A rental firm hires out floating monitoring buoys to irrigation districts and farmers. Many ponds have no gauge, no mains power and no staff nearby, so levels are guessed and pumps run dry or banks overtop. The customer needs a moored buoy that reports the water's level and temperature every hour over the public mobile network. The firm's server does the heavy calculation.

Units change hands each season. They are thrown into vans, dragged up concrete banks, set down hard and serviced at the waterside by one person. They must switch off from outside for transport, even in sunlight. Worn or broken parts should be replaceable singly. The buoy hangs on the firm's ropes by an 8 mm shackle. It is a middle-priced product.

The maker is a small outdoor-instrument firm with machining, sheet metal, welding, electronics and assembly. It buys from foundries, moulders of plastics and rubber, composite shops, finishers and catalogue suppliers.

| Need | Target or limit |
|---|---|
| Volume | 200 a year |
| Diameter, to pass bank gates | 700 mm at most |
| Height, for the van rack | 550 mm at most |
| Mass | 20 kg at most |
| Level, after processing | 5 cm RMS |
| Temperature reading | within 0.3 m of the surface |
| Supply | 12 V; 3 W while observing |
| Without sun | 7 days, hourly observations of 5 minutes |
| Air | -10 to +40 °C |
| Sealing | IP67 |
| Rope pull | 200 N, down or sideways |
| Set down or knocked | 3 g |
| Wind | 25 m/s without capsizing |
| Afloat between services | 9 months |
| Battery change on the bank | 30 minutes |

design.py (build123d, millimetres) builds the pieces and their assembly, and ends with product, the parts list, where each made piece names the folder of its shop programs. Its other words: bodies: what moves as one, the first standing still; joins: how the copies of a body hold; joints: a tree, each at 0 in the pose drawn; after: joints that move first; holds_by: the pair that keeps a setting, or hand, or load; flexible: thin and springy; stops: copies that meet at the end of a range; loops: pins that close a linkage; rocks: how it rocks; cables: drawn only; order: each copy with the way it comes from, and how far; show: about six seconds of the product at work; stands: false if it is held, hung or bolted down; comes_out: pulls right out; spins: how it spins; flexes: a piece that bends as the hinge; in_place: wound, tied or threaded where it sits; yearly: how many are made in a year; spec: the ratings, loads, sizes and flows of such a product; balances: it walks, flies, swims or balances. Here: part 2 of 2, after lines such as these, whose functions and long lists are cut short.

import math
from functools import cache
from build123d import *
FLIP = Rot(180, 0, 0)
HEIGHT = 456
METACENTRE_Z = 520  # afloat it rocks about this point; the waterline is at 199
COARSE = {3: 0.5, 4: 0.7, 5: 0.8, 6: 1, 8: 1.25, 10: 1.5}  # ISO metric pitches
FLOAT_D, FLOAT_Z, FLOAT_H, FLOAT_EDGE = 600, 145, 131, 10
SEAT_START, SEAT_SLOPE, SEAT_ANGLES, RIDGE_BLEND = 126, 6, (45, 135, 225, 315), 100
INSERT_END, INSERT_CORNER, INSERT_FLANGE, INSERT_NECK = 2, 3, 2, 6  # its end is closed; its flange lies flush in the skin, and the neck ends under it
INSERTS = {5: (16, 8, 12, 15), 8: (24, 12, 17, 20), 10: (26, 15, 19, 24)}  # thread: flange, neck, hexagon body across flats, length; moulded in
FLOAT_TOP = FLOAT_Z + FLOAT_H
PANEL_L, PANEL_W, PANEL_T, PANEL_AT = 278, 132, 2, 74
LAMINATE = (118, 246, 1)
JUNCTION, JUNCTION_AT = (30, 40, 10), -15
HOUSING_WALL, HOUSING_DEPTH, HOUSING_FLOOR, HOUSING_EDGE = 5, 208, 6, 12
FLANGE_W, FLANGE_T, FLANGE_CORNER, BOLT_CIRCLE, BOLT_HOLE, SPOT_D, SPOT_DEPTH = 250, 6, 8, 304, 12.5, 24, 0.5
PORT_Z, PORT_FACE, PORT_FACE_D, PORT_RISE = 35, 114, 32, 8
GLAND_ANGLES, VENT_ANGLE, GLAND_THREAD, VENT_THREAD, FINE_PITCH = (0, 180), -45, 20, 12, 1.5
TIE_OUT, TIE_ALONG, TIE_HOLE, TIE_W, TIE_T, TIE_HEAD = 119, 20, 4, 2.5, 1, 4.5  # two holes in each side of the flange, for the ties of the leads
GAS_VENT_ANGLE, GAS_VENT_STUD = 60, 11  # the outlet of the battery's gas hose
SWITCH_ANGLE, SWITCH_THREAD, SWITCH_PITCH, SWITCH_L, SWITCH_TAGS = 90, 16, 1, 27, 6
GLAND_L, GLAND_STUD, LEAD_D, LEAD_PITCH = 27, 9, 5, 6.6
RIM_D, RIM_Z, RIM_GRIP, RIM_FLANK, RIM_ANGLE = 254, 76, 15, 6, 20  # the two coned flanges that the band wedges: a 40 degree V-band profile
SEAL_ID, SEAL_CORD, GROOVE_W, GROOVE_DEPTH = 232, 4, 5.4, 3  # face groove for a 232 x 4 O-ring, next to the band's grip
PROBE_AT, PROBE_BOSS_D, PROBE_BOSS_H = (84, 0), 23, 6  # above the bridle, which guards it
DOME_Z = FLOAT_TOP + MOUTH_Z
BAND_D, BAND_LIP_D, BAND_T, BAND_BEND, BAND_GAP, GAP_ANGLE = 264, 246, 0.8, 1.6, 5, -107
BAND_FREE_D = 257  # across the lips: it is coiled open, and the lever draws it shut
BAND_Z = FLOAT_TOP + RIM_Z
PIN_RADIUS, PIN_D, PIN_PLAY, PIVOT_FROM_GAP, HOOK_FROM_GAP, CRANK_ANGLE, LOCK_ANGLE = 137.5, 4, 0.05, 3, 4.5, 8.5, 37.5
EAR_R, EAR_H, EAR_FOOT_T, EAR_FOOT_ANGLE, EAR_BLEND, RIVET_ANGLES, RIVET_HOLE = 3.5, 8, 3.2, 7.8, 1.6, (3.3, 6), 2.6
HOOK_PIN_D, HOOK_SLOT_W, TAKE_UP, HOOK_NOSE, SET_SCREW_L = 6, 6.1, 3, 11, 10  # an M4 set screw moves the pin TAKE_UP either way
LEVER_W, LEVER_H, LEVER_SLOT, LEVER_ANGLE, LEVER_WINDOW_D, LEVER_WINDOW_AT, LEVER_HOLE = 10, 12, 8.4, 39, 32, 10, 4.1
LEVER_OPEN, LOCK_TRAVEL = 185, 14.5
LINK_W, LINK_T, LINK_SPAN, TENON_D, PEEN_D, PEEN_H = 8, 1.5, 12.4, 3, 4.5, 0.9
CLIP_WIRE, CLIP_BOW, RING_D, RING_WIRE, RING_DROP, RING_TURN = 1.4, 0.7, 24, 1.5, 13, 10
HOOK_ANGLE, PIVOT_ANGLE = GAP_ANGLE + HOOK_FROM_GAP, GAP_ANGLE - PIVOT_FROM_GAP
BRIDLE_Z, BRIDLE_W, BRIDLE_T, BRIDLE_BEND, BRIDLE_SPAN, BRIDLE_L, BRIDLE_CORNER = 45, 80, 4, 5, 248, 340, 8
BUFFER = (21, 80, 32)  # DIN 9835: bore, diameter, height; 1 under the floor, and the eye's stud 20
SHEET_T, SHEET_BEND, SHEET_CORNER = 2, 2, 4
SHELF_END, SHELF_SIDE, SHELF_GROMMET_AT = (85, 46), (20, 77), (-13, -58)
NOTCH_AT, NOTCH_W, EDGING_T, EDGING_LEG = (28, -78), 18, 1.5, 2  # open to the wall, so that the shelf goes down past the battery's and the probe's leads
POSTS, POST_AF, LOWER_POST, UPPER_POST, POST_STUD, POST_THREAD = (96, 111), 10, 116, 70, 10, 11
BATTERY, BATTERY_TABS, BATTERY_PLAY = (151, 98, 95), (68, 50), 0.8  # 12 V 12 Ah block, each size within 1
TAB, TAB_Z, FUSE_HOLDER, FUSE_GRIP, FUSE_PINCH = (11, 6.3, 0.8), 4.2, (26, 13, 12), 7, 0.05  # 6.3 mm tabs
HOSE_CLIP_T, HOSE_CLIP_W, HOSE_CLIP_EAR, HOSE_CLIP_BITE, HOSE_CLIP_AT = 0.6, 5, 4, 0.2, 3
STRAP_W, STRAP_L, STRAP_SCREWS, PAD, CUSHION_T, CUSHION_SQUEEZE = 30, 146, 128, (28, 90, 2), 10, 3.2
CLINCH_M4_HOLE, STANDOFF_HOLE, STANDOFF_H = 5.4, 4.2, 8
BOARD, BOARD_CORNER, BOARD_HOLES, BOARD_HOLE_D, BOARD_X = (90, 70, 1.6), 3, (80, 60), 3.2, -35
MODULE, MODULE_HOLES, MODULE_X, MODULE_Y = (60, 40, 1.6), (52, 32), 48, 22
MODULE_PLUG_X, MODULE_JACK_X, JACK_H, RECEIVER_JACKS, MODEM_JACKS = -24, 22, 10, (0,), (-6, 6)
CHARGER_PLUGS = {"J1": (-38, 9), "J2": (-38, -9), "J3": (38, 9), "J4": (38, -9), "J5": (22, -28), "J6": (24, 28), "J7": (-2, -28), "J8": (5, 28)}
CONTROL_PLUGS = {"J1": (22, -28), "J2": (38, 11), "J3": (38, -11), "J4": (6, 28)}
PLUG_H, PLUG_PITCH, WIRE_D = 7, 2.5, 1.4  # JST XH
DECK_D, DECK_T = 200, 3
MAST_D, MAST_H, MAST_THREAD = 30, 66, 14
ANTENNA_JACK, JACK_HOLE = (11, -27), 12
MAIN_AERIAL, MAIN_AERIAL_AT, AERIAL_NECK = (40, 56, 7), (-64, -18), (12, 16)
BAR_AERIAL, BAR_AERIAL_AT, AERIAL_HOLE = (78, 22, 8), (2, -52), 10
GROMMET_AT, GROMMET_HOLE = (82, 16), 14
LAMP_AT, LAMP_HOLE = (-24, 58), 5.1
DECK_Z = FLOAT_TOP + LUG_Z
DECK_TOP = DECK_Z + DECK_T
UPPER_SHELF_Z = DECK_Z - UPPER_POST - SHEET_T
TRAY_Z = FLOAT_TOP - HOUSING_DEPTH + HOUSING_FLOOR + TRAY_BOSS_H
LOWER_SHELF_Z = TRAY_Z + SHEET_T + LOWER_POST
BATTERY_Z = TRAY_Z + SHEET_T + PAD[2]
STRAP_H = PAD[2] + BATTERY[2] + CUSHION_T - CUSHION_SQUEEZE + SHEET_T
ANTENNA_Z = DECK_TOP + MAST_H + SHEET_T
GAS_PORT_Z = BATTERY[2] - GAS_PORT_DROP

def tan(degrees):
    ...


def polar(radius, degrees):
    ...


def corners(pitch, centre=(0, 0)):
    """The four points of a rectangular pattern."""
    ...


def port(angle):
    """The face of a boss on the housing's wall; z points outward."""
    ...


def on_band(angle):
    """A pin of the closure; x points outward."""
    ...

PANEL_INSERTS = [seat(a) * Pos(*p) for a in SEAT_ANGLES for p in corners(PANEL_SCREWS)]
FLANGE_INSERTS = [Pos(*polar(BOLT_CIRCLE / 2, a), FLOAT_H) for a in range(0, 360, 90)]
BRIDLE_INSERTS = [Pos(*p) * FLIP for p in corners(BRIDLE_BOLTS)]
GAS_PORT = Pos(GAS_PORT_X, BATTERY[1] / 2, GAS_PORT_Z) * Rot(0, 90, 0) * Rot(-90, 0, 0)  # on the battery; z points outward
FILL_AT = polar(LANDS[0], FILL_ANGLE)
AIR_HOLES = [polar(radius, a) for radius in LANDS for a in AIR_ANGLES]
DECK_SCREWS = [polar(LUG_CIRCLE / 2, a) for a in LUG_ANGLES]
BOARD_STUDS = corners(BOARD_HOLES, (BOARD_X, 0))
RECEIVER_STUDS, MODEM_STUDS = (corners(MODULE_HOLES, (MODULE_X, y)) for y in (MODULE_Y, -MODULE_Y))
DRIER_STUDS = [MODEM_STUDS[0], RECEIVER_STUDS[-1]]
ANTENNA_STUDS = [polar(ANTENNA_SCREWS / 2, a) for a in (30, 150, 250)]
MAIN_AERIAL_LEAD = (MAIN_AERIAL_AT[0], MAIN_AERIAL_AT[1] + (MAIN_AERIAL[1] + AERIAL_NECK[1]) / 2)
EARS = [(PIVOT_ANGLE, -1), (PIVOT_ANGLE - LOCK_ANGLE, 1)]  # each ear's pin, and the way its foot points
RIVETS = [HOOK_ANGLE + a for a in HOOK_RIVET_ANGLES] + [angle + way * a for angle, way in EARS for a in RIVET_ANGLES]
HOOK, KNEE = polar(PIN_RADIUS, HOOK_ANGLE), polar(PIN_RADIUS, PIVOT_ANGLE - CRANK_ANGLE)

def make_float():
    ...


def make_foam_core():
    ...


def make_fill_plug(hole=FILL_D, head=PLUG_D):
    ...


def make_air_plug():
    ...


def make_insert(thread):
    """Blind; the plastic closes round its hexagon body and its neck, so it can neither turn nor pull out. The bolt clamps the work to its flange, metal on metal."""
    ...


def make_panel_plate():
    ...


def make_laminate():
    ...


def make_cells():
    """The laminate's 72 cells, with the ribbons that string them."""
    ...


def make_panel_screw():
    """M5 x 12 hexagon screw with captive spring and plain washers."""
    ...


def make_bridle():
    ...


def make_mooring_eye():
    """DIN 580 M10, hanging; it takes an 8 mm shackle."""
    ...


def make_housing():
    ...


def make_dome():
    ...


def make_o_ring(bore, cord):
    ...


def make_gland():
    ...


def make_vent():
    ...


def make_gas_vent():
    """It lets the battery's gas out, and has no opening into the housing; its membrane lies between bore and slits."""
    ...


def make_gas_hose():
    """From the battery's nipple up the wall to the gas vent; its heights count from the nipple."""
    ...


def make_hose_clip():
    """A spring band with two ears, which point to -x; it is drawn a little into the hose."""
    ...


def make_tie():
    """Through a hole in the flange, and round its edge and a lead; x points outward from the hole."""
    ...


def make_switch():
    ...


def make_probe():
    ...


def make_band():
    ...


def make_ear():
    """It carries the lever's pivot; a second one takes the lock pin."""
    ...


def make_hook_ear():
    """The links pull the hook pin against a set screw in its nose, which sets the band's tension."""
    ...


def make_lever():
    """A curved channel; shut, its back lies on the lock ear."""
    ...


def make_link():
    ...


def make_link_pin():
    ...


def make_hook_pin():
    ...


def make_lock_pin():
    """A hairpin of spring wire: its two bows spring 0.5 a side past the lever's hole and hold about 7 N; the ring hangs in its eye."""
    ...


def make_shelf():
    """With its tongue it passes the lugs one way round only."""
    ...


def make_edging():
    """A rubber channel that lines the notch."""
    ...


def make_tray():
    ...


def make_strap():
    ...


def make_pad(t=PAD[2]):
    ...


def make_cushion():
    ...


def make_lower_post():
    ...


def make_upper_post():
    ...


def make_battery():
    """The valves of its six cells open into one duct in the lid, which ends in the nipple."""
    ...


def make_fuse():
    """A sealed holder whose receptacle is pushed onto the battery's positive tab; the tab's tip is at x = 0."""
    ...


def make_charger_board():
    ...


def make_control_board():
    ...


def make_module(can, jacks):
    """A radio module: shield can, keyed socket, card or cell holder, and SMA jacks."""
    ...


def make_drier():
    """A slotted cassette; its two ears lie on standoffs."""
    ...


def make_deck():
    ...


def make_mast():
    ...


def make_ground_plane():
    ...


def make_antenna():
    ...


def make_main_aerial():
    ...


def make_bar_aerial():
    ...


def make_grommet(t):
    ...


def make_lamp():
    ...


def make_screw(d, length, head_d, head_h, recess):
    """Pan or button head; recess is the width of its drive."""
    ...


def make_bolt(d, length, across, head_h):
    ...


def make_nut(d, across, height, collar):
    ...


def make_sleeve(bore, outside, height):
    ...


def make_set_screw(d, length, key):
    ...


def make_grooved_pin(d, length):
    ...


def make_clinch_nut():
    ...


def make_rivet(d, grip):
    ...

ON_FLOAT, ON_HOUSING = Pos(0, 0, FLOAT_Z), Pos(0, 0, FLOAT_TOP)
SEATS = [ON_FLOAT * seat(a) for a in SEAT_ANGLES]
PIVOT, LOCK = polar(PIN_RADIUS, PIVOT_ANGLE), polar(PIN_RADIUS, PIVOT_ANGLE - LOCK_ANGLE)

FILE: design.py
ON_LINK = Pos((HOOK[0] + KNEE[0]) / 2, (HOOK[1] + KNEE[1]) / 2, BAND_Z) * Rot(0, 0, math.degrees(math.atan2(HOOK[1] - KNEE[1], HOOK[0] - KNEE[0])))
ON_LOCK = Pos(*LOCK, BAND_Z) * Rot(0, 0, RING_TURN)
STUDS = [(*p, LOWER_SHELF_Z) for p in BOARD_STUDS + DRIER_STUDS] + [(*p, UPPER_SHELF_Z) for p in BOARD_STUDS + RECEIVER_STUDS + MODEM_STUDS]
WASHER_M8, WASHER_M10 = 1.6, 2
BOLT_SEAT = FLANGE_T - SPOT_DEPTH
TAB_TIP = BATTERY_TABS[0] + 1.5 - TAB[0]
HOSE_ENDS = [(Pos(0, 0, BATTERY_Z) * GAS_PORT, 1), (ON_HOUSING * port(GAS_VENT_ANGLE) * Pos(0, 0, -GAS_VENT_STUD), -1)]
TIES = [ON_HOUSING * Rot(0, 0, a) * Pos(TIE_OUT, -math.copysign(TIE_ALONG, tan(a))) for a in SEAT_ANGLES]  # each on its gland's side

if __name__ == "__main__":
    inserts, air_plug, hose_clip = {thread: make_insert(thread) for thread in INSERTS}, make_air_plug(), make_hose_clip()
    plate, laminate, cells, panel_screw = make_panel_plate(), make_laminate(), make_cells(), make_panel_screw()
    flange_bolt, flange_washer = make_bolt(10, 25, 16, 6.4), make_sleeve(10.5, 20, WASHER_M10)
    bridle_bolt, bridle_washer = make_bolt(8, 20, 13, 5.3), make_sleeve(8.4, 16, WASHER_M8)
    gland, ear, link, rivet = make_gland(), make_ear(), make_link(), make_rivet(2.5, BAND_T + EAR_FOOT_T)
    shelf, pad, lower_post, upper_post, tie = make_shelf(), make_pad(), make_lower_post(), make_upper_post(), make_tie()
    post_nut, clinch_nut, standoff = make_nut(5, 8, 4.7, 1.5), make_clinch_nut(), make_sleeve(3, STANDOFF_HOLE, STANDOFF_H)
    board_screw, strap_screw = make_screw(3, 6, 5.6, 2.4, 2), make_screw(4, 8, 8, 3.1, 2.5)
    deck_screw, mast_screw = make_screw(5, 12, 9.5, 2.75, 3), make_screw(6, 12, 10.5, 3.3, 4)
    assembly = Compound(children=[
        ON_FLOAT * make_float(),  # Float-1
        ON_FLOAT * make_foam_core(),  # Foam core-1
        ON_FLOAT * Pos(*FILL_AT) * make_fill_plug(),  # Fill plug-1
        *[ON_FLOAT * Pos(*p) * air_plug for p in AIR_HOLES],  # Air plug
        *[ON_FLOAT * place * inserts[5] for place in PANEL_INSERTS],  # Panel insert
        *[ON_FLOAT * place * inserts[8] for place in BRIDLE_INSERTS],  # Bridle insert
        *[ON_FLOAT * place * inserts[10] for place in FLANGE_INSERTS],  # Flange insert
        Pos(0, 0, BRIDLE_Z) * make_bridle(),  # Bridle-1
        Pos(0, 0, BRIDLE_Z) * make_mooring_eye(),  # Mooring eye-1
        Pos(0, 0, BRIDLE_Z + BRIDLE_T) * make_nut(10, 16, 8.4, 2.7),  # Eye nut-1
        Pos(0, 0, BRIDLE_Z + BRIDLE_T) * make_sleeve(*BUFFER),  # Buffer-1
        *[ON_FLOAT * place * Pos(0, 0, BRIDLE_T) * bridle_washer for place in BRIDLE_INSERTS],  # Bridle washer
        *[ON_FLOAT * place * Pos(0, 0, BRIDLE_T + WASHER_M8) * bridle_bolt for place in BRIDLE_INSERTS],  # Bridle bolt
        *[place * plate for place in SEATS],  # Panel plate
        *[place * Pos(0, 0, PANEL_T) * laminate for place in SEATS],  # Solar laminate
        *[place * Pos(0, 0, PANEL_T + LAMINATE[2]) * cells for place in SEATS],  # Solar cells
        *[ON_FLOAT * place * Pos(0, 0, PANEL_T) * panel_screw for place in PANEL_INSERTS],  # Panel screw
        ON_HOUSING * make_housing(),  # Housing-1
        *[ON_FLOAT * place * Pos(0, 0, BOLT_SEAT) * flange_washer for place in FLANGE_INSERTS],  # Flange washer
        *[ON_FLOAT * place * Pos(0, 0, BOLT_SEAT + WASHER_M10) * flange_bolt for place in FLANGE_INSERTS],  # Flange bolt
        *[ON_HOUSING * port(a) * gland for a in GLAND_ANGLES],  # Cable gland
        ON_HOUSING * port(VENT_ANGLE) * make_vent(),  # Vent-1
        ON_HOUSING * port(GAS_VENT_ANGLE) * make_gas_vent(),  # Gas vent-1
        *[place * tie for place in TIES],  # Cable tie
        ON_HOUSING * port(SWITCH_ANGLE) * make_switch(),  # Battery switch-1
        ON_HOUSING * Pos(*PROBE_AT, SPOT_DEPTH - HOUSING_DEPTH) * FLIP * make_probe(),  # Water probe-1
        Pos(0, 0, TRAY_Z) * make_tray(),  # Battery tray-1
        *[Pos(0, s * STRAP_SCREWS / 2, TRAY_Z) * FLIP * clinch_nut for s in (1, -1)],  # Clinch nut
        *[Pos(s * BATTERY[0] / 3, 0, TRAY_Z + SHEET_T) * pad for s in (1, -1)],  # Battery pad
        Pos(0, 0, BATTERY_Z + BATTERY[2] - CUSHION_SQUEEZE) * make_cushion(),  # Battery cushion-1
        Pos(0, 0, BATTERY_Z) * make_battery(),  # Battery-1
        Pos(TAB_TIP, BATTERY_TABS[1] / 2, BATTERY_Z + BATTERY[2]) * make_fuse(),  # Battery fuse-1
        Pos(0, 0, BATTERY_Z + GAS_PORT_Z) * make_gas_hose(),  # Gas hose-1
        *[end * Pos(0, 0, way * HOSE_CLIP_AT) * hose_clip for end, way in HOSE_ENDS],  # Hose clip
        Pos(0, 0, TRAY_Z + SHEET_T + STRAP_H) * Rot(0, 0, 90) * FLIP * make_strap(),  # Battery strap-1
        *[Pos(0, s * STRAP_SCREWS / 2, TRAY_Z + 2 * SHEET_T) * strap_screw for s in (1, -1)],  # Strap screw
        *[Pos(*p, TRAY_Z + SHEET_T) * lower_post for p in corners(POSTS)],  # Lower post
        *[Pos(*p, UPPER_SHELF_Z) * FLIP * post_nut for p in corners(POSTS)],  # Post nut
        *[Pos(0, 0, z) * shelf for z in (LOWER_SHELF_Z, UPPER_SHELF_Z)],  # Shelf
        *[Pos(*p, LOWER_SHELF_Z + SHEET_T) * deck_screw for p in corners(POSTS)],  # Shelf screw
        *[Pos(*p, UPPER_SHELF_Z + SHEET_T) * upper_post for p in corners(POSTS)],  # Upper post
        *[Pos(*p) * standoff for p in STUDS],  # Standoff
        Pos(BOARD_X, 0, LOWER_SHELF_Z + STANDOFF_H) * make_charger_board(),  # Charger board-1
        Pos(MODULE_X, 0, LOWER_SHELF_Z + STANDOFF_H) * make_drier(),  # Desiccant-1
        Pos(BOARD_X, 0, UPPER_SHELF_Z + STANDOFF_H) * make_control_board(),  # Control board-1
        Pos(MODULE_X, MODULE_Y, UPPER_SHELF_Z + STANDOFF_H) * make_module((22, 17), RECEIVER_JACKS),  # Satellite receiver-1
        Pos(MODULE_X, -MODULE_Y, UPPER_SHELF_Z + STANDOFF_H) * make_module((26, 22), MODEM_JACKS),  # LTE modem-1
        *[Pos(*p) * Pos(0, 0, STANDOFF_H + BOARD[2]) * board_screw for p in STUDS],  # Board screw
        Pos(0, 0, DECK_Z) * make_deck(),  # Deck-1
        *[Pos(*p, DECK_TOP) * deck_screw for p in corners(POSTS) + DECK_SCREWS],  # Deck screw
        Pos(0, 0, DECK_TOP) * make_mast(),  # Antenna mast-1
        Pos(0, 0, DECK_TOP + MAST_H) * make_ground_plane(),  # Ground plane-1
        *[place * mast_screw for place in (Pos(0, 0, ANTENNA_Z), Pos(0, 0, DECK_Z) * FLIP)],  # Mast screw
        Pos(0, 0, ANTENNA_Z) * make_antenna(),  # Satellite antenna-1
        *[Pos(*p, ANTENNA_Z - SHEET_T) * FLIP * board_screw for p in ANTENNA_STUDS],  # Antenna screw
        Pos(*MAIN_AERIAL_AT, DECK_TOP) * make_main_aerial(),  # Main LTE antenna-1
        Pos(*BAR_AERIAL_AT, DECK_TOP) * make_bar_aerial(),  # Second LTE antenna-1
        Pos(*GROMMET_AT, DECK_Z) * make_grommet(DECK_T),  # Deck grommet-1
        Pos(*SHELF_GROMMET_AT, UPPER_SHELF_Z) * make_grommet(SHEET_T),  # Shelf grommet-1
        Pos(0, 0, LOWER_SHELF_Z) * make_edging(),  # Notch edging-1
        Pos(*LAMP_AT, DECK_Z - 1) * make_lamp(),  # Status lamp-1
        Pos(0, 0, DOME_Z - GROOVE_DEPTH / 2) * make_o_ring(SEAL_ID, SEAL_CORD),  # Main seal-1
        Pos(0, 0, DOME_Z) * make_dome(),  # Dome-1
        Pos(0, 0, BAND_Z) * Rot(0, 0, GAP_ANGLE) * make_band(),  # Band-1
        on_band(HOOK_ANGLE) * make_hook_ear(),  # Hook ear-1
        on_band(HOOK_ANGLE) * Pos(0, (PIN_PLAY - HOOK_PIN_D) / 2 - SET_SCREW_L) * Rot(90, 0, 0) * make_set_screw(4, SET_SCREW_L, 2),  # Take-up screw-1
        *[on_band(angle) * Rot(90 - 90 * way, 0, 0) * ear for angle, way in EARS],  # Band ear
        *[Rot(0, 0, a) * Pos(BAND_D / 2 + EAR_FOOT_T, 0, BAND_Z) * Rot(0, 90, 0) * rivet for a in RIVETS],  # Rivet
        on_band(PIVOT_ANGLE - LEVER_ANGLE / 2) * make_lever(),  # Lever-1
        Pos(*PIVOT, BAND_Z) * make_grooved_pin(PIN_D, LEVER_H),  # Pivot pin-1
        *[ON_LINK * Pos(0, 0, z) * link for z in (LINK_SPAN / 2, -LINK_SPAN / 2 - LINK_T)],  # Link
        Pos(*KNEE, BAND_Z) * make_link_pin(),  # Link pin-1
        Pos(*HOOK, BAND_Z) * make_hook_pin(),  # Hook pin-1
        ON_LOCK * make_lock_pin(),  # Lock pin-1
        ON_LOCK * Pos(0, 0, -RING_DROP - (RING_D - RING_WIRE) / 2) * Rot(90, 0, 0) * make_o_ring(RING_D - 2 * RING_WIRE, RING_WIRE),  # Pull ring-1
    ])


def copies(name, count, first=1):
    return [f"{name}-{k}" for k in range(first, first + count)]


def put(names, way, travel):
    return {"put": [names] if isinstance(names, str) else names, "from": list(way), "travel": travel}


def thread(male, d, pitch, start, end, at=(0, 0)):
    return {"male": male, "d": d, "pitch": pitch, "from": [*at, start], "to": [*at, end]}


def cable(d, finish, *points):
    """Each point is a place on the hull and the way that the cable runs there."""
    return {"d": d, "finish": finish, "through": [["hull", [round(v, 1) for v in p], [round(v, 3) for v in Vector(way).normalized()]] for p, way in points]}


def loom(colours, across, *points):
    """Single wires side by side, one to each pin of a plug."""
    shifts = [Vector(across) * PLUG_PITCH * (k - (len(colours) - 1) / 2) for k in range(len(colours))]
    return [cable(WIRE_D, f"{colour} rubber", *[(Vector(p) + shift, way) for p, way in points]) for colour, shift in zip(colours, shifts)]


ABOVE, BELOW = (0, 0, 1), (0, 0, -1)
SEAT_NORMALS = [tuple(Plane(place).z_dir) for place in SEATS]
LOWER_BOARD_TOP, UPPER_BOARD_TOP = (z + STANDOFF_H + BOARD[2] for z in (LOWER_SHELF_Z, UPPER_SHELF_Z))
CHARGER = {j: (BOARD_X + x, y, LOWER_BOARD_TOP + PLUG_H) for j, (x, y) in CHARGER_PLUGS.items()}
CONTROL = {j: (BOARD_X + x, y, UPPER_BOARD_TOP + PLUG_H) for j, (x, y) in CONTROL_PLUGS.items()}
JACK_X, JACK_Z, GLAND_Z = MODULE_X + MODULE_JACK_X, UPPER_BOARD_TOP + JACK_H, FLOAT_TOP + PORT_Z
WALL_RUN = 90  # leads pass the shelves this far from the axis


def panel_lead(sx, sy, plug):
    """Two cores from a junction box through its trough, along the flange, up to a gland, and down to the charger; the plug's shell goes on inside."""
    def deck(out, along, z):
        return sx * (out + along) / math.sqrt(2), sy * (out - along) / math.sqrt(2), z

    gap, y, over = (FLANGE_W / 2 + SEAT_START + PANEL_AT - PANEL_W / 2) / 2, sy * LEAD_PITCH / 2, plug[2] + 24
    box = SEAT_START + PANEL_AT + JUNCTION_AT - JUNCTION[0] / 2
    inside = [((sx * (WALL_RUN - 20), sy * 9, over), (-sx, 0, 0)), ((plug[0] + 16, sy * 9, over), (-sx, 0, 0)), ((*plug[:2], over - 16), BELOW)] if sx > 0 else []
    return cable(LEAD_D, "black rubber",
                 (deck(box, -12, 267), deck(-1, 0, 0)), (deck(gap + 20, -12, 267), deck(-1, 0, 0)), (deck(gap, 8, 272), deck(0, 1, 0.25)),
                 (deck(gap, 34, 278.4), deck(0, 1, 0)), (deck(gap, 70, 280), deck(0, 1, 0.06)),
                 ((sx * 173.5, sy * 20, 287), (sx * 0.55, -sy * 0.95, 1)), ((sx * (PORT_FACE + GLAND_L + 2), y, GLAND_Z), (-sx, 0, 0)),
                 ((sx * (WALL_RUN + 17), y, GLAND_Z), (-sx, 0, 0)), ((sx * WALL_RUN, y, GLAND_Z - 17), BELOW),
                 ((sx * WALL_RUN, sy * 7, 270), BELOW), *inside, (plug, BELOW))


def battery_lead(side, finish):
    """1 mm2, from the fuse holder or the negative tab through the shelf's notch to the charger. Its slack hangs in a bight in front of the battery:
    drawn up, the shorter lead (340) lets the plug hang over the housing's mouth while the shelf goes in or out."""
    y, z, plug = side * BATTERY_TABS[1] / 2, BATTERY_Z + BATTERY[2] + TAB_Z + TAB[2] / 2, CHARGER["J5"]
    run, x, top, low, bend = NOTCH_AT[0] - 2 - side * 2, plug[0] - side * 2, plug[2] + 15 + side * 2, BATTERY_Z + 28, 12
    holder, up, down = TAB_TIP + FUSE_GRIP - FUSE_HOLDER[0], NOTCH_AT[1] - 3, NOTCH_AT[1] - 3 + 2 * bend
    return cable(3.2, finish, ((holder if side > 0 else TAB_TIP, y, z), (-1, 0, 0)), ((run + bend, y, z), (-1, 0, 0)), ((run, y - bend, z), (0, -1, 0)), ((run, down + bend, z), (0, -1, 0)),
                 ((run, down, z - bend), BELOW), ((run, down, low), BELOW), ((run, down - bend, low - bend), (0, -1, 0)), ((run, up, low), ABOVE),
                 ((run, up, LOWER_SHELF_Z), ABOVE), ((run, up, top - 12), ABOVE), ((run - 7, up + 11, top), (-0.7, 1, 0)), ((x + 7, plug[1] - 11, top), (-0.7, 1, 0)), ((x, *plug[1:]), BELOW))


def switch_lead(side, pole):
    """Down the wall, clear of the upper shelf, to the charger."""
    x, tag, z, plug = side * SWITCH_TAGS / 2, PORT_FACE - SWITCH_L, GLAND_Z + pole * SWITCH_TAGS / 2, CHARGER["J6"]
    run, pin, top = x + pole * PLUG_PITCH / 2, plug[0] + (side + pole / 2) * PLUG_PITCH, plug[2] + 14
    return cable(1.8, "red rubber" if side > 0 else "orange rubber", ((x, tag, z), (0, -1, 0)), ((run, tag - 6, z - 7), BELOW), ((run, tag + 3, UPPER_SHELF_Z), BELOW),
                 ((run, tag + 3, top + 12), BELOW), ((run - 1, tag - 9, top), (-0.2, -1, 0)), ((pin, plug[1] + 12, top), (-0.1, -1, 0)), ((pin, *plug[1:]), BELOW))


def probe_lead():
    """Screened pair, round the battery's corner and through the shelf's notch to the charger; it is 380 long, and hangs over the mouth like the battery's."""
    (u, v), plug, top = NOTCH_AT, CHARGER["J8"], CHARGER["J8"][2] + 23
    wall = [((*polar(WALL_RUN + 5, -a), z), (*polar(1, -a - 90), climb)) for a, z, climb in ((10, 104, 0.4), (35, 108, 0.1), (58, 126, 1.2))]
    return cable(3, "grey rubber", ((*PROBE_AT, FLOAT_TOP - HOUSING_DEPTH + SPOT_DEPTH + 13), ABOVE), *wall, ((u + 4, v - 3, LOWER_SHELF_Z - 6), ABOVE),
                 ((u + 4, v - 3, top - 12), ABOVE), ((u - 2, v + 8, top), (-0.6, 1, 0)), ((plug[0] + 7, plug[1] - 12, top - 4), (-0.6, 1, -0.2)), (plug, BELOW))


def head_lead():
    """Six cores, the only lead to the head; it is 420 long, lies in a loop between the shelves, and reaches the head when that lies on the float."""
    (u, v), start, end, radius = SHELF_GROMMET_AT, CHARGER["J7"], CONTROL["J1"], 58
    low, high = start[2] + 28, UPPER_SHELF_Z - 18
    loop = [((*polar(radius, a), low + (high - low) * k / 3), (*polar(1, a - 90), 0)) for k, a in enumerate((160, 90, 10, -60))]
    return cable(4.5, "grey rubber", (start, ABOVE), ((start[0], start[1], low - 18), ABOVE), ((start[0] - 12, start[1] + 14, low), (-0.6, 1, 0)), *loop,
                 ((u + 15, v, high), (-1, 0, 0)), ((u, v, UPPER_SHELF_Z - 3), ABOVE), ((u, v, end[2]), ABOVE),
                 ((u, (v + end[1]) / 2, end[2] + (end[1] - v) / 2), (0, 1, 0)), (end, BELOW))


def module_lead(plug, y):
    end = (MODULE_X + MODULE_PLUG_X, y, plug[2])
    return loom(("red", "black", "yellow", "white"), (0, 1, 0),
                (plug, ABOVE), (((plug[0] + end[0]) / 2, (plug[1] + y) / 2, plug[2] + 13), (end[0] - plug[0], y - plug[1], 0)), (end, BELOW))


def closure(angle):
    return [*polar(PIN_RADIUS, angle), BAND_Z]


STAINLESS = {"material": "stainless steel 304", "finish": "stainless steel"}
ALUMINIUM = {"material": "aluminium 5052-H32", "finish": "aluminium"}
YELLOW, PALE_GREY = "#f6d45c plastic", "#c3c5d6 paint"
PANEL_NAME = "monocrystalline solar laminate 246 x 118, 18 V 5 W, with potted junction box and lead"
BAND_NAME = f"lever locking ring for {RIM_D} flanges: 40 degree V-band rolled from half-hard 301 strip, coiled open to {BAND_FREE_D}, with adjustable over-centre latch"
INSERT_COPIES = copies("Panel insert", len(PANEL_INSERTS)) + copies("Bridle insert", len(BRIDLE_INSERTS)) + copies("Flange insert", len(FLANGE_INSERTS))
PLUGS = ["Fill plug-1", *copies("Air plug", len(AIR_HOLES))]
CLOSURE = ["Band-1", "Hook ear-1", "Take-up screw-1", *copies("Band ear", len(EARS)), *copies("Rivet", len(RIVETS)), "Lever-1", "Pivot pin-1", *copies("Link", 2), "Link pin-1", "Hook pin-1"]

product = {
    "name": "Water-surface monitoring buoy",
    "yearly": 200,
    "pieces": {
        "Float": {"folder": "float", "material": "HDPE", "finish": YELLOW},  # UV-stabilised
        "Foam core": {"bought": "two-part polyurethane resin, poured; it rises to a rigid closed-cell core of 40 kg/m3", "material": "resin", "finish": "#e6dcb4 plastic", "grams": 990},
        "Fill plug": {"folder": "fill_plug", "material": "HDPE", "finish": YELLOW},
        "Air plug": {"folder": "air_plug", "material": "HDPE", "finish": YELLOW},
        # M5 is tightened to 3 N m, M8 to 12 and M10 to 20: the 3, 8 and 10 kN bear on 152, 358 and 408 mm2 of flange, with 20 to 25 MPa, and none of it on the plastic
        **{name: {"bought": f"blind mould-in insert M{d} with {INSERTS[d][0]} mm flange and hexagon body, stainless", **STAINLESS, "threads": [thread(False, d, pitch, 0, INSERT_END - INSERTS[d][-1])]}
           for name, d, pitch in (("Panel insert", 5, 0.8), ("Bridle insert", 8, 1.25), ("Flange insert", 10, 1.5))},
        "Bridle": {"folder": "bridle", **STAINLESS},
        "Mooring eye": {"bought": "DIN 580 eye bolt M10, stainless A2", **STAINLESS, "threads": [thread(True, 10, 1.5, 0, 17)]},
        "Eye nut": {"bought": "ISO7040 M10", **STAINLESS},
        "Buffer": {"bought": "elastomer spring DIN 9835, 80 x 21 x 32, 70 Shore A", "material": "rubber CR", "finish": "black rubber"},  # it takes the blow of setting down
        "Bridle washer": {"bought": "ISO7089 M8", **STAINLESS},
        "Bridle bolt": {"bought": "ISO4017 M8x20", **STAINLESS},
        "Panel plate": {"folder": "panel_plate", "material": "aluminium 5052-H32", "finish": "#e4e4ee paint"},
        "Solar laminate": {"bought": PANEL_NAME, "material": "PET", "finish": "#e4e4ee plastic", "grams": 75},
        "Solar cells": {"bought": PANEL_NAME, "material": "glass", "finish": "#232a48 plastic", "grams": 17},
        "Panel screw": {"bought": "hexagon sems screw M5x12 with captive washers, stainless A2", **STAINLESS, "threads": [thread(True, 5, 0.8, 0, -9.7)]},
        "Housing": {"folder": "housing", "material": "aluminium A356", "finish": PALE_GREY},
        "Flange washer": {"bought": "ISO7089 M10", **STAINLESS},
        "Flange bolt": {"bought": "ISO4017 M10x25", **STAINLESS},
        "Cable gland": {"bought": "nylon cable gland M20 x 1.5, IP68, with seal washer and insert for two 5 mm leads", "material": "PA6", "finish": "#1c2028 plastic",
                        "grams": 14, "threads": [thread(True, GLAND_THREAD, FINE_PITCH, 0, -GLAND_STUD)]},
        "Vent": {"bought": "membrane vent M12 x 1.5, IP68, with O-ring", "material": "PA6", "finish": "#1c2028 plastic", "grams": 3,
                 "threads": [thread(True, VENT_THREAD, FINE_PITCH, 0, -GLAND_STUD)]},
        # The battery's gas never enters the housing: even the 3 l an hour of a shorted cell leave by the hose, at less than 20 mbar
        "Gas vent": {"bought": "membrane vent M12 x 1.5, IP68, with O-ring and nipple for 4 mm hose, 25 l/h at 70 mbar", "material": "PP", "finish": "#1c2028 plastic", "grams": 3,
                     "threads": [thread(True, VENT_THREAD, FINE_PITCH, 0, -GAS_VENT_STUD)]},
        "Gas hose": {"bought": "battery vent hose 4 x 7 with moulded elbow", "material": "rubber EPDM", "finish": "black rubber", "flexible": True},
        "Hose clip": {"bought": "spring band hose clip for 7 mm, stainless", "material": "stainless spring steel 301", "finish": "stainless steel", "flexible": True},
        "Cable tie": {"bought": "cable tie 2.5 wide, UV-resistant", "material": "PA6", "finish": "#1c2028 plastic", "flexible": True},
        "Battery switch": {"bought": "two-pole latching push button M16 x 1, IP67, 3 A 24 V, with O-ring", "material": "PA6", "finish": "#1c2028 plastic", "grams": 9,
                           "threads": [thread(True, SWITCH_THREAD, SWITCH_PITCH, 0, -14)]},
        "Water probe": {"bought": "NTC 10k temperature probe in an all-plastic sheath, M12 x 1.5, with O-ring", "material": "PPS-GF40", "finish": "#1c2028 plastic", "grams": 10,
                        "threads": [thread(True, VENT_THREAD, FINE_PITCH, 0, -13)]},  # no other metal touches the housing under water
        "Battery tray": {"folder": "battery_tray", **ALUMINIUM},
        "Clinch nut": {"bought": "CLINCH M4"},
        "Battery pad": {"folder": "battery_pad", "material": "rubber EPDM", "finish": "black rubber"},
        "Battery cushion": {"folder": "battery_cushion", "material": "foam", "finish": "black rubber"},  # EPDM sponge
        "Battery": {"bought": "sealed lead-acid (AGM) battery 12 V 12 Ah, 151 x 98 x 95, with central degassing, flame arrester and hose nipple", "material": "ABS", "finish": "#303236 plastic", "grams": 3700},
        "Battery fuse": {"bought": "sealed mini blade fuse holder with 3 A fuse and 6.3 mm receptacle", "material": "PA6", "finish": "#b8262c plastic", "grams": 6},
        "Battery strap": {"folder": "battery_strap", **ALUMINIUM},
        "Strap screw": {"bought": "ISO7045 M4x8", **STAINLESS},
        "Lower post": {"folder": "lower_post", "material": "aluminium 6061-T6", "finish": "aluminium",
                       "threads": [thread(True, 5, 0.8, -1.5, -POST_STUD), thread(False, 5, 0.8, LOWER_POST, LOWER_POST - POST_THREAD)]},
        "Upper post": {"folder": "upper_post", "material": "aluminium 6061-T6", "finish": "aluminium",
                       "threads": [thread(True, 5, 0.8, -1.5, -POST_STUD), thread(False, 5, 0.8, UPPER_POST, UPPER_POST - POST_THREAD)]},
        "Post nut": {"bought": "ISO7040 M5", **STAINLESS},
        "Shelf": {"folder": "shelf", **ALUMINIUM},
        "Shelf screw": {"bought": "ISO7380 M5x12", **STAINLESS},
        "Standoff": {"bought": "STANDOFF M3x8"},
        "Charger board": {"folder": "charger_board", "material": "FR4", "finish": "green plastic"},
        "Control board": {"folder": "control_board", "material": "FR4", "finish": "green plastic"},
        # Only the small vent opens into the housing. It lets in 0.07 g of water on a day of 20 C and 80%, and the gel holds 27 g: it is renewed once a year
        # Against dew all the same, both boards and both modules are conformally coated, and their plugs are filled with contact grease
        "Desiccant": {"bought": "silica gel cassette 90 g with screw ears", "material": "PP", "finish": "#e08a2c plastic", "grams": 110},
        "Satellite receiver": {"bought": "multi-band GNSS raw-data receiver module 5 V 0.8 W, UART, conformally coated", "material": "FR4", "finish": "#b8262c plastic", "grams": 22},
        "LTE modem": {"bought": "LTE Cat 1 modem module with dual SIM, 5 V 2 W, UART, conformally coated", "material": "FR4", "finish": "#1f4f9c plastic", "grams": 26},
        "Board screw": {"bought": "ISO7045 M3x6", **STAINLESS},
        "Deck": {"folder": "deck", "material": "aluminium 5052-H32", "finish": PALE_GREY},
        "Deck screw": {"bought": "ISO7380 M5x12", **STAINLESS},
        "Antenna mast": {"folder": "antenna_mast", "material": "aluminium 6061-T6", "finish": "aluminium"},
        "Ground plane": {"folder": "ground_plane", **ALUMINIUM},
        "Mast screw": {"bought": "ISO7380 M6x12", **STAINLESS},
        "Satellite antenna": {"bought": "active multi-band GNSS antenna, 92 across, SMA", "material": "ASA", "finish": "white plastic", "grams": 190,
                              "threads": [thread(False, 3, 0.5, 0, 8, p) for p in ANTENNA_STUDS]},
        "Antenna screw": {"bought": "ISO7045 M3x6", **STAINLESS},
        "Main LTE antenna": {"bought": "self-adhesive on-metal LTE antenna 56 x 40 with SMA lead", "material": "ABS", "finish": "#2a2b2e plastic", "grams": 25},
        "Second LTE antenna": {"bought": "self-adhesive on-metal LTE antenna 78 x 22 with SMA lead", "material": "ABS", "finish": "#1c2028 plastic", "grams": 20},
        "Deck grommet": {"bought": "rubber grommet for a 14 hole in 3 mm sheet", "material": "rubber EPDM", "finish": "black rubber"},
        "Shelf grommet": {"bought": "rubber grommet for a 14 hole in 2 mm sheet", "material": "rubber EPDM", "finish": "black rubber"},
        "Notch edging": {"bought": "self-adhesive rubber edge channel for 2 mm sheet", "material": "rubber EPDM", "finish": "black rubber"},
        "Status lamp": {"bought": "LED 5", "finish": "green plastic"},
        "Main seal": {"bought": f"ORING {SEAL_ID}x{SEAL_CORD}", "material": "rubber EPDM", "finish": "black rubber"},  # 50 Shore A
        "Dome": {"folder": "dome", "material": "PC", "finish": "clear"},  # UV-protected sheet
        # The strip yields at 760 MPa, and sees 380 when it is drawn shut
        "Band": {"bought": BAND_NAME, "material": "stainless spring steel 301", "finish": "stainless steel", "flexible": True},

        "Hook ear": {"bought": BAND_NAME, **STAINLESS, "threads": [{"male": False, "d": 4, "pitch": COARSE[4], "from": [0, -HOOK_NOSE, 0], "to": [0, -TAKE_UP - HOOK_SLOT_W / 2, 0]}]},
        "Take-up screw": {"bought": BAND_NAME, **STAINLESS, "threads": [thread(True, 4, COARSE[4], 0, -SET_SCREW_L)]},
        **{name: {"bought": BAND_NAME, **STAINLESS} for name in ("Band ear", "Rivet", "Lever", "Pivot pin", "Link", "Link pin", "Hook pin")},
        "Lock pin": {"bought": f"spring cotter clip for a 4 mm hole, stainless wire {CLIP_WIRE}", "material": "stainless spring steel 301", "finish": "stainless steel", "flexible": True},
        "Pull ring": {"bought": "split ring 24 x 1.5, stainless", **STAINLESS},
    },
    "bodies": {
        "hull": ["Float-1"],
        "lever": ["Lever-1"],
        "link": [*copies("Link", 2), "Link pin-1", "Hook pin-1"],
        "band end": ["Hook ear-1", "Take-up screw-1", *copies("Rivet", 2)],
        "lock pin": ["Lock pin-1", "Pull ring-1"],
    },
    # Against the waves' shaking, every screw and bolt without a lock nut or spring washer has a nylon patch, and the posts have thread locker.
    "joins": [
        # The moulded-in inserts are shut in behind their shoulders and keyed by their hexagons; polyethylene does not bond to them
        ["Buffer-1", "Bridle-1", "glue"], *[[tie, "Housing-1", "tie"] for tie in copies("Cable tie", len(TIES))], ["Battery fuse-1", "Battery-1", "press"],
        *[[plug, "Float-1", "weld"] for plug in PLUGS],  # spin-welded
        ["Gas hose-1", "Battery-1", "press"], ["Gas hose-1", "Gas vent-1", "press"], *[[clip, "Gas hose-1", "clamp"] for clip in copies("Hose clip", len(HOSE_ENDS))],
        *[[f"Solar laminate-{k}", f"Panel plate-{k}", "glue"] for k in range(1, 5)],  # acrylic transfer tape
        *[[nut, "Battery tray-1", "press"] for nut in copies("Clinch nut", 2)],
        *[[pad, "Battery tray-1", "glue"] for pad in copies("Battery pad", 2)], ["Battery cushion-1", "Battery strap-1", "glue"],
        *[[stud, "Shelf-1" if z == LOWER_SHELF_Z else "Shelf-2", "press"] for stud, (_, _, z) in zip(copies("Standoff", len(STUDS)), STUDS)],
        ["Main LTE antenna-1", "Deck-1", "glue"], ["Second LTE antenna-1", "Deck-1", "glue"], ["Status lamp-1", "Deck-1", "glue"],
        ["Deck grommet-1", "Deck-1", "snap"], ["Shelf grommet-1", "Shelf-2", "snap"], ["Notch edging-1", "Shelf-1", "glue"],
        # The lever draws the band shut with 500 N; on flanks smeared with silicone grease it presses 2 N a millimetre opposite the latch, and the O-ring needs 1.6
        # The take-up screw sets that over 0.35 of flange thickness either way, and the flanges are cut within 0.1 each; it stands at its middle and has no joint
        ["Band-1", "Housing-1", "clamp"], ["Band-1", "Dome-1", "clamp"],
    ],
    "joints": [
        {"name": "lever", "type": "hinge", "on": "hull", "moves": "lever", "at": closure(PIVOT_ANGLE), "axis": ABOVE, "range": [0, LEVER_OPEN], "after": {"lock": LOCK_TRAVEL}},
        {"name": "lock", "type": "slide", "on": "lever", "moves": "lock pin", "at": closure(PIVOT_ANGLE - LOCK_ANGLE), "axis": BELOW, "range": [0, LOCK_TRAVEL],
         "comes_out": True, "holds_by": ["Lock pin-1", "Lever-1"]},
        {"name": "knee", "type": "hinge", "on": "lever", "moves": "link", "at": closure(PIVOT_ANGLE - CRANK_ANGLE), "axis": ABOVE},
        # The band springs back to its coiled size after 35 of the lever's 40 mm, clear of the flanges, and holds the lever open
        {"name": "band spread", "type": "hinge", "on": "hull", "moves": "band end", "at": [*polar((BAND_D - BAND_T) / 2, GAP_ANGLE + 180), BAND_Z], "axis": ABOVE,
         "range": [-0.1, 9], "flexes": "Band-1"},
    ],
    # The hook pin lies in a slot, against the take-up screw
    "loops": [{"between": ["link", "band end"], "at": closure(HOOK_ANGLE), "axis": ABOVE}],
    "stops": [{"joint": "lever", "at": 0, "between": ["Lever-1", "Band ear-2"]}, {"joint": "lever", "at": LEVER_OPEN, "between": ["Lever-1", "Band-1"]}],
    "balances": True,  # it floats
    "stands": False,  # ashore it lies tilted, on its mooring fitting and the float's rim
    "rocks": {"axis": [0, 1, 0], "centre": [0, 0, METACENTRE_Z], "range": [-10, 10]},  # roll on the water
    "spins": {"axis": ABOVE, "at": [0, 0, 0]},  # yaw about the mooring eye
    # Supply rails; no plug fits a socket of another kind on its board
    #   PV, 18 V, 4 x 0.28 A: each panel by its own two-core lead to charger J1 to J4 (XH, 2 pins), through a blocking diode
    #   Battery, 12 V (13.5 V float), 1 A charge: 3 A fuse on the positive tab, to charger J5 (VH); below 11.5 V the controller leaves the radios off
    #   Switch in the wall, on charger J6 (XH, 4 pins): one pole parts the charger from the battery, the other the load from both
    #   12 V, 0.4 A, 1 A fuse: charger J7 to control J1 (XH, 6 pins), with the panel voltage, the water probe and the charge enable on four more cores
    #   Charge cut-off: the charger runs only while the controller holds that core high. It lets go above 50 C in the case, and for five minutes each hour to read
    #     the battery at rest; under 12 V after a day of sun means a shorted cell: it then stays off, and sends an alarm. A dead controller or an open lead stops it too
    #   5 V, 1 A, switched for each observation: control J2 to the receiver, J3 to the modem, each with its UART; J4 to the lamp
    #   3.3 V, 20 mA: controller, memory, motion, magnetic and case sensors; the water probe, on charger J8 (XH, 3 pins)
    #   50 ohm leads: satellite antenna to the receiver, both LTE antennas to the modem
    "cables": [
        panel_lead(-1, 1, CHARGER["J1"]), panel_lead(-1, -1, CHARGER["J2"]), panel_lead(1, 1, CHARGER["J3"]), panel_lead(1, -1, CHARGER["J4"]),
        battery_lead(1, "red rubber"), battery_lead(-1, "black rubber"), *[switch_lead(side, pole) for side in (1, -1) for pole in (1, -1)],
        probe_lead(), head_lead(), *module_lead(CONTROL["J2"], MODULE_Y), *module_lead(CONTROL["J3"], -MODULE_Y),
        *loom(("red", "black"), (1, 0, 0), ((*LAMP_AT, DECK_Z - 5), BELOW), (CONTROL["J4"], BELOW)),
        cable(2.5, "#e8dcd8 rubber", ((*ANTENNA_JACK, ANTENNA_Z - 12), BELOW), ((34, -26, 384), (1, 0.1, -0.55)), ((72, 2, 368), (0.7, 0.8, -0.45)),
              ((*GROMMET_AT, DECK_Z), BELOW), ((JACK_X, MODULE_Y, JACK_Z), BELOW)),
        cable(2.5, "black rubber", ((*MAIN_AERIAL_LEAD, DECK_TOP), BELOW), ((-44, 12, 332), (1, -0.3, 0)), ((JACK_X - 24, -MODULE_Y + 6, 328), (1, 0, 0)),
              ((JACK_X, -MODULE_Y + 6, JACK_Z), BELOW)),
        cable(2.5, "black rubber", ((*BAR_AERIAL_AT, DECK_TOP), BELOW), ((26, -42, 328), (1, 0.3, -0.1)), ((JACK_X - 20, -MODULE_Y - 11, 322), (1, 0.3, -0.1)),
              ((JACK_X, -MODULE_Y - 6, JACK_Z), BELOW)),
    ],
    "order": [
        {"put": ["Float-1", *INSERT_COPIES]},  # as they leave the mould
        {"put": ["Foam core-1"], "in_place": "poured"},  # underside up, in a jig that backs deck and underside, until foam stands in all six air holes
        put(PLUGS, BELOW, 10),
        {"group": "mooring", "steps": [{"put": ["Bridle-1"]}, put("Mooring eye-1", BELOW, 25), put("Eye nut-1", ABOVE, 20), put("Buffer-1", ABOVE, 20)]},
        put("@mooring", BELOW, 20), put(copies("Bridle washer", 4), BELOW, 10), put(copies("Bridle bolt", 4), BELOW, 25),
        {"group": "housing", "steps": [{"put": ["Housing-1"]}, put("Water probe-1", BELOW, 20)]},
        put("@housing", ABOVE, 230), put(copies("Flange washer", 4), ABOVE, 10), put(copies("Flange bolt", 4), ABOVE, 30),
        put("Vent-1", (*polar(1, VENT_ANGLE), 0), 15), put("Gas vent-1", (*polar(1, GAS_VENT_ANGLE), 0), 25), put("Battery switch-1", (*polar(1, SWITCH_ANGLE), 0), 32),
        *[put(f"Cable gland-{k + 1}", (*polar(1, a), 0), 15) for k, a in enumerate(GLAND_ANGLES)],
        {"put": copies("Cable tie", len(TIES)), "in_place": "tied"},
        *[step for k, normal in enumerate(SEAT_NORMALS, 1) for step in (
            {"group": f"panel {k}", "steps": [{"put": [f"Panel plate-{k}"]}, put([f"Solar laminate-{k}", f"Solar cells-{k}"], normal, 15)]},
            put(f"@panel {k}", normal, 20), put(copies("Panel screw", 4, 4 * k - 3), normal, 15))],
        {"group": "mast", "steps": [
            {"put": ["Antenna mast-1"]}, put("Ground plane-1", ABOVE, 10), put("Mast screw-1", ABOVE, 15),
            put("Satellite antenna-1", ABOVE, 20), put(copies("Antenna screw", 3), BELOW, 10)]},
        {"group": "deck", "steps": [
            {"put": ["Deck-1"]}, put(["Deck grommet-1", "Main LTE antenna-1", "Second LTE antenna-1"], ABOVE, 25),
            put("Status lamp-1", BELOW, 12), put("@mast", ABOVE, 10), put("Mast screw-2", BELOW, 15)]},
        {"group": "charger shelf", "steps": [
            {"put": ["Shelf-1"]}, put(copies("Standoff", 6), BELOW, 10), put("Notch edging-1", (0, -1, 0), 30),
            put(["Charger board-1", "Desiccant-1"], ABOVE, 10), put(copies("Board screw", 6), ABOVE, 10)]},
        {"group": "control shelf", "steps": [
            {"put": ["Shelf-2"]}, put(copies("Standoff", 12, 7), BELOW, 10), put("Shelf grommet-1", ABOVE, 10),
            put(["Control board-1", "Satellite receiver-1", "LTE modem-1"], ABOVE, 10), put(copies("Board screw", 12, 7), ABOVE, 10)]},
        {"group": "strap", "steps": [{"put": ["Battery strap-1"]}, put("Battery cushion-1", BELOW, 105)]},
        {"group": "tray", "steps": [{"put": ["Battery tray-1"]}, put(copies("Clinch nut", 2), BELOW, 10), put(copies("Battery pad", 2), ABOVE, 20)]},
        {"group": "hose", "steps": [{"put": ["Gas hose-1"]}, put("Hose clip-1", (0, -1, 0), 10), put("Hose clip-2", (*polar(1, GAS_VENT_ANGLE), 0), 10)]},
        {"group": "battery", "steps": [{"put": ["Battery-1"]}, put("Battery fuse-1", (-1, 0, 0), 10), put("@hose", (0, 1, 0), 12)]},
        {"group": "head", "steps": [
            {"put": ["@control shelf"]}, put(copies("Upper post", 4), ABOVE, 15), put(copies("Post nut", 4), BELOW, 15),
            put("@deck", ABOVE, 25), put(copies("Deck screw", 4), ABOVE, 15)]},
        # The housing is filled from above, layer by layer, and emptied so: the head's four screws lead to the desiccant and all plugs, six more to the battery
        put("@tray", ABOVE, 280), put(copies("Lower post", 4), ABOVE, 280),
        put("@battery", ABOVE, 280), put("@strap", ABOVE, 280), put(copies("Strap screw", 2), ABOVE, 280),  # the hose's elbow is bent aside, then pushed onto the gas vent, 46 under the mouth
        put("@charger shelf", ABOVE, 160), put(copies("Shelf screw", 4), ABOVE, 160),  # the leads hang over the mouth meanwhile; then all eight are plugged into the open charger
        put("@head", ABOVE, 100), put(copies("Deck screw", 4, 5), ABOVE, 15),  # it is held by its mast, and passes the lugs one way round only
        put("Main seal-1", ABOVE, 100), put("Dome-1", ABOVE, 100),
        {"put": CLOSURE, "in_place": "opened"},  # with the lever open, it passes over the flanges; only the band itself bends
        put("Lock pin-1", BELOW, 20), {"put": ["Pull ring-1"], "in_place": "threaded"},
    ],
    "show": [
        {"move": {"lock": LOCK_TRAVEL}, "seconds": 0.4}, {"move": {"lever": 110}, "seconds": 0.6}, {"move": {"lever": 0}, "seconds": 0.6}, {"move": {"lock": 0}, "seconds": 0.4},
        {"move": {"rock": 10, "spin": 30}, "seconds": 1}, {"move": {"rock": -10, "spin": 75}, "seconds": 1.4},
        {"light": True, "move": {"rock": 5, "spin": 100}, "seconds": 1.2}, {"move": {"rock": 0, "spin": 90}, "seconds": 0.8},
    ],
    "spec": {"size": [FLOAT_D, FLOAT_D, HEIGHT], "grams": 18000, "volts": 12, "watts": 3, "ip": 67,
             "flows": [{"of": "gas", "bar": 0.02, "in": tuple((HOSE_ENDS[0][0] * Pos(0, 0, 2)).position), "out": tuple((ON_HOUSING * port(GAS_VENT_ANGLE)).position), "bore": 2}],
             "loads": [{"on": "Mooring eye-1", "newtons": 200, "way": BELOW},  # a taut rope that pulls the float right under
                       {"on": "Mooring eye-1", "newtons": 200, "way": (0, 1, 0)},  # a snatch on the rope in a gale; its steady pull is about 35 N at 30 m/s
                       {"on": "Mooring eye-1", "newtons": 540, "way": ABOVE},  # set down on its eye at 3 g
                       {"on": "Battery-1", "newtons": 110, "way": (1, 0, 0)}]},  # a knock of 3 g
}
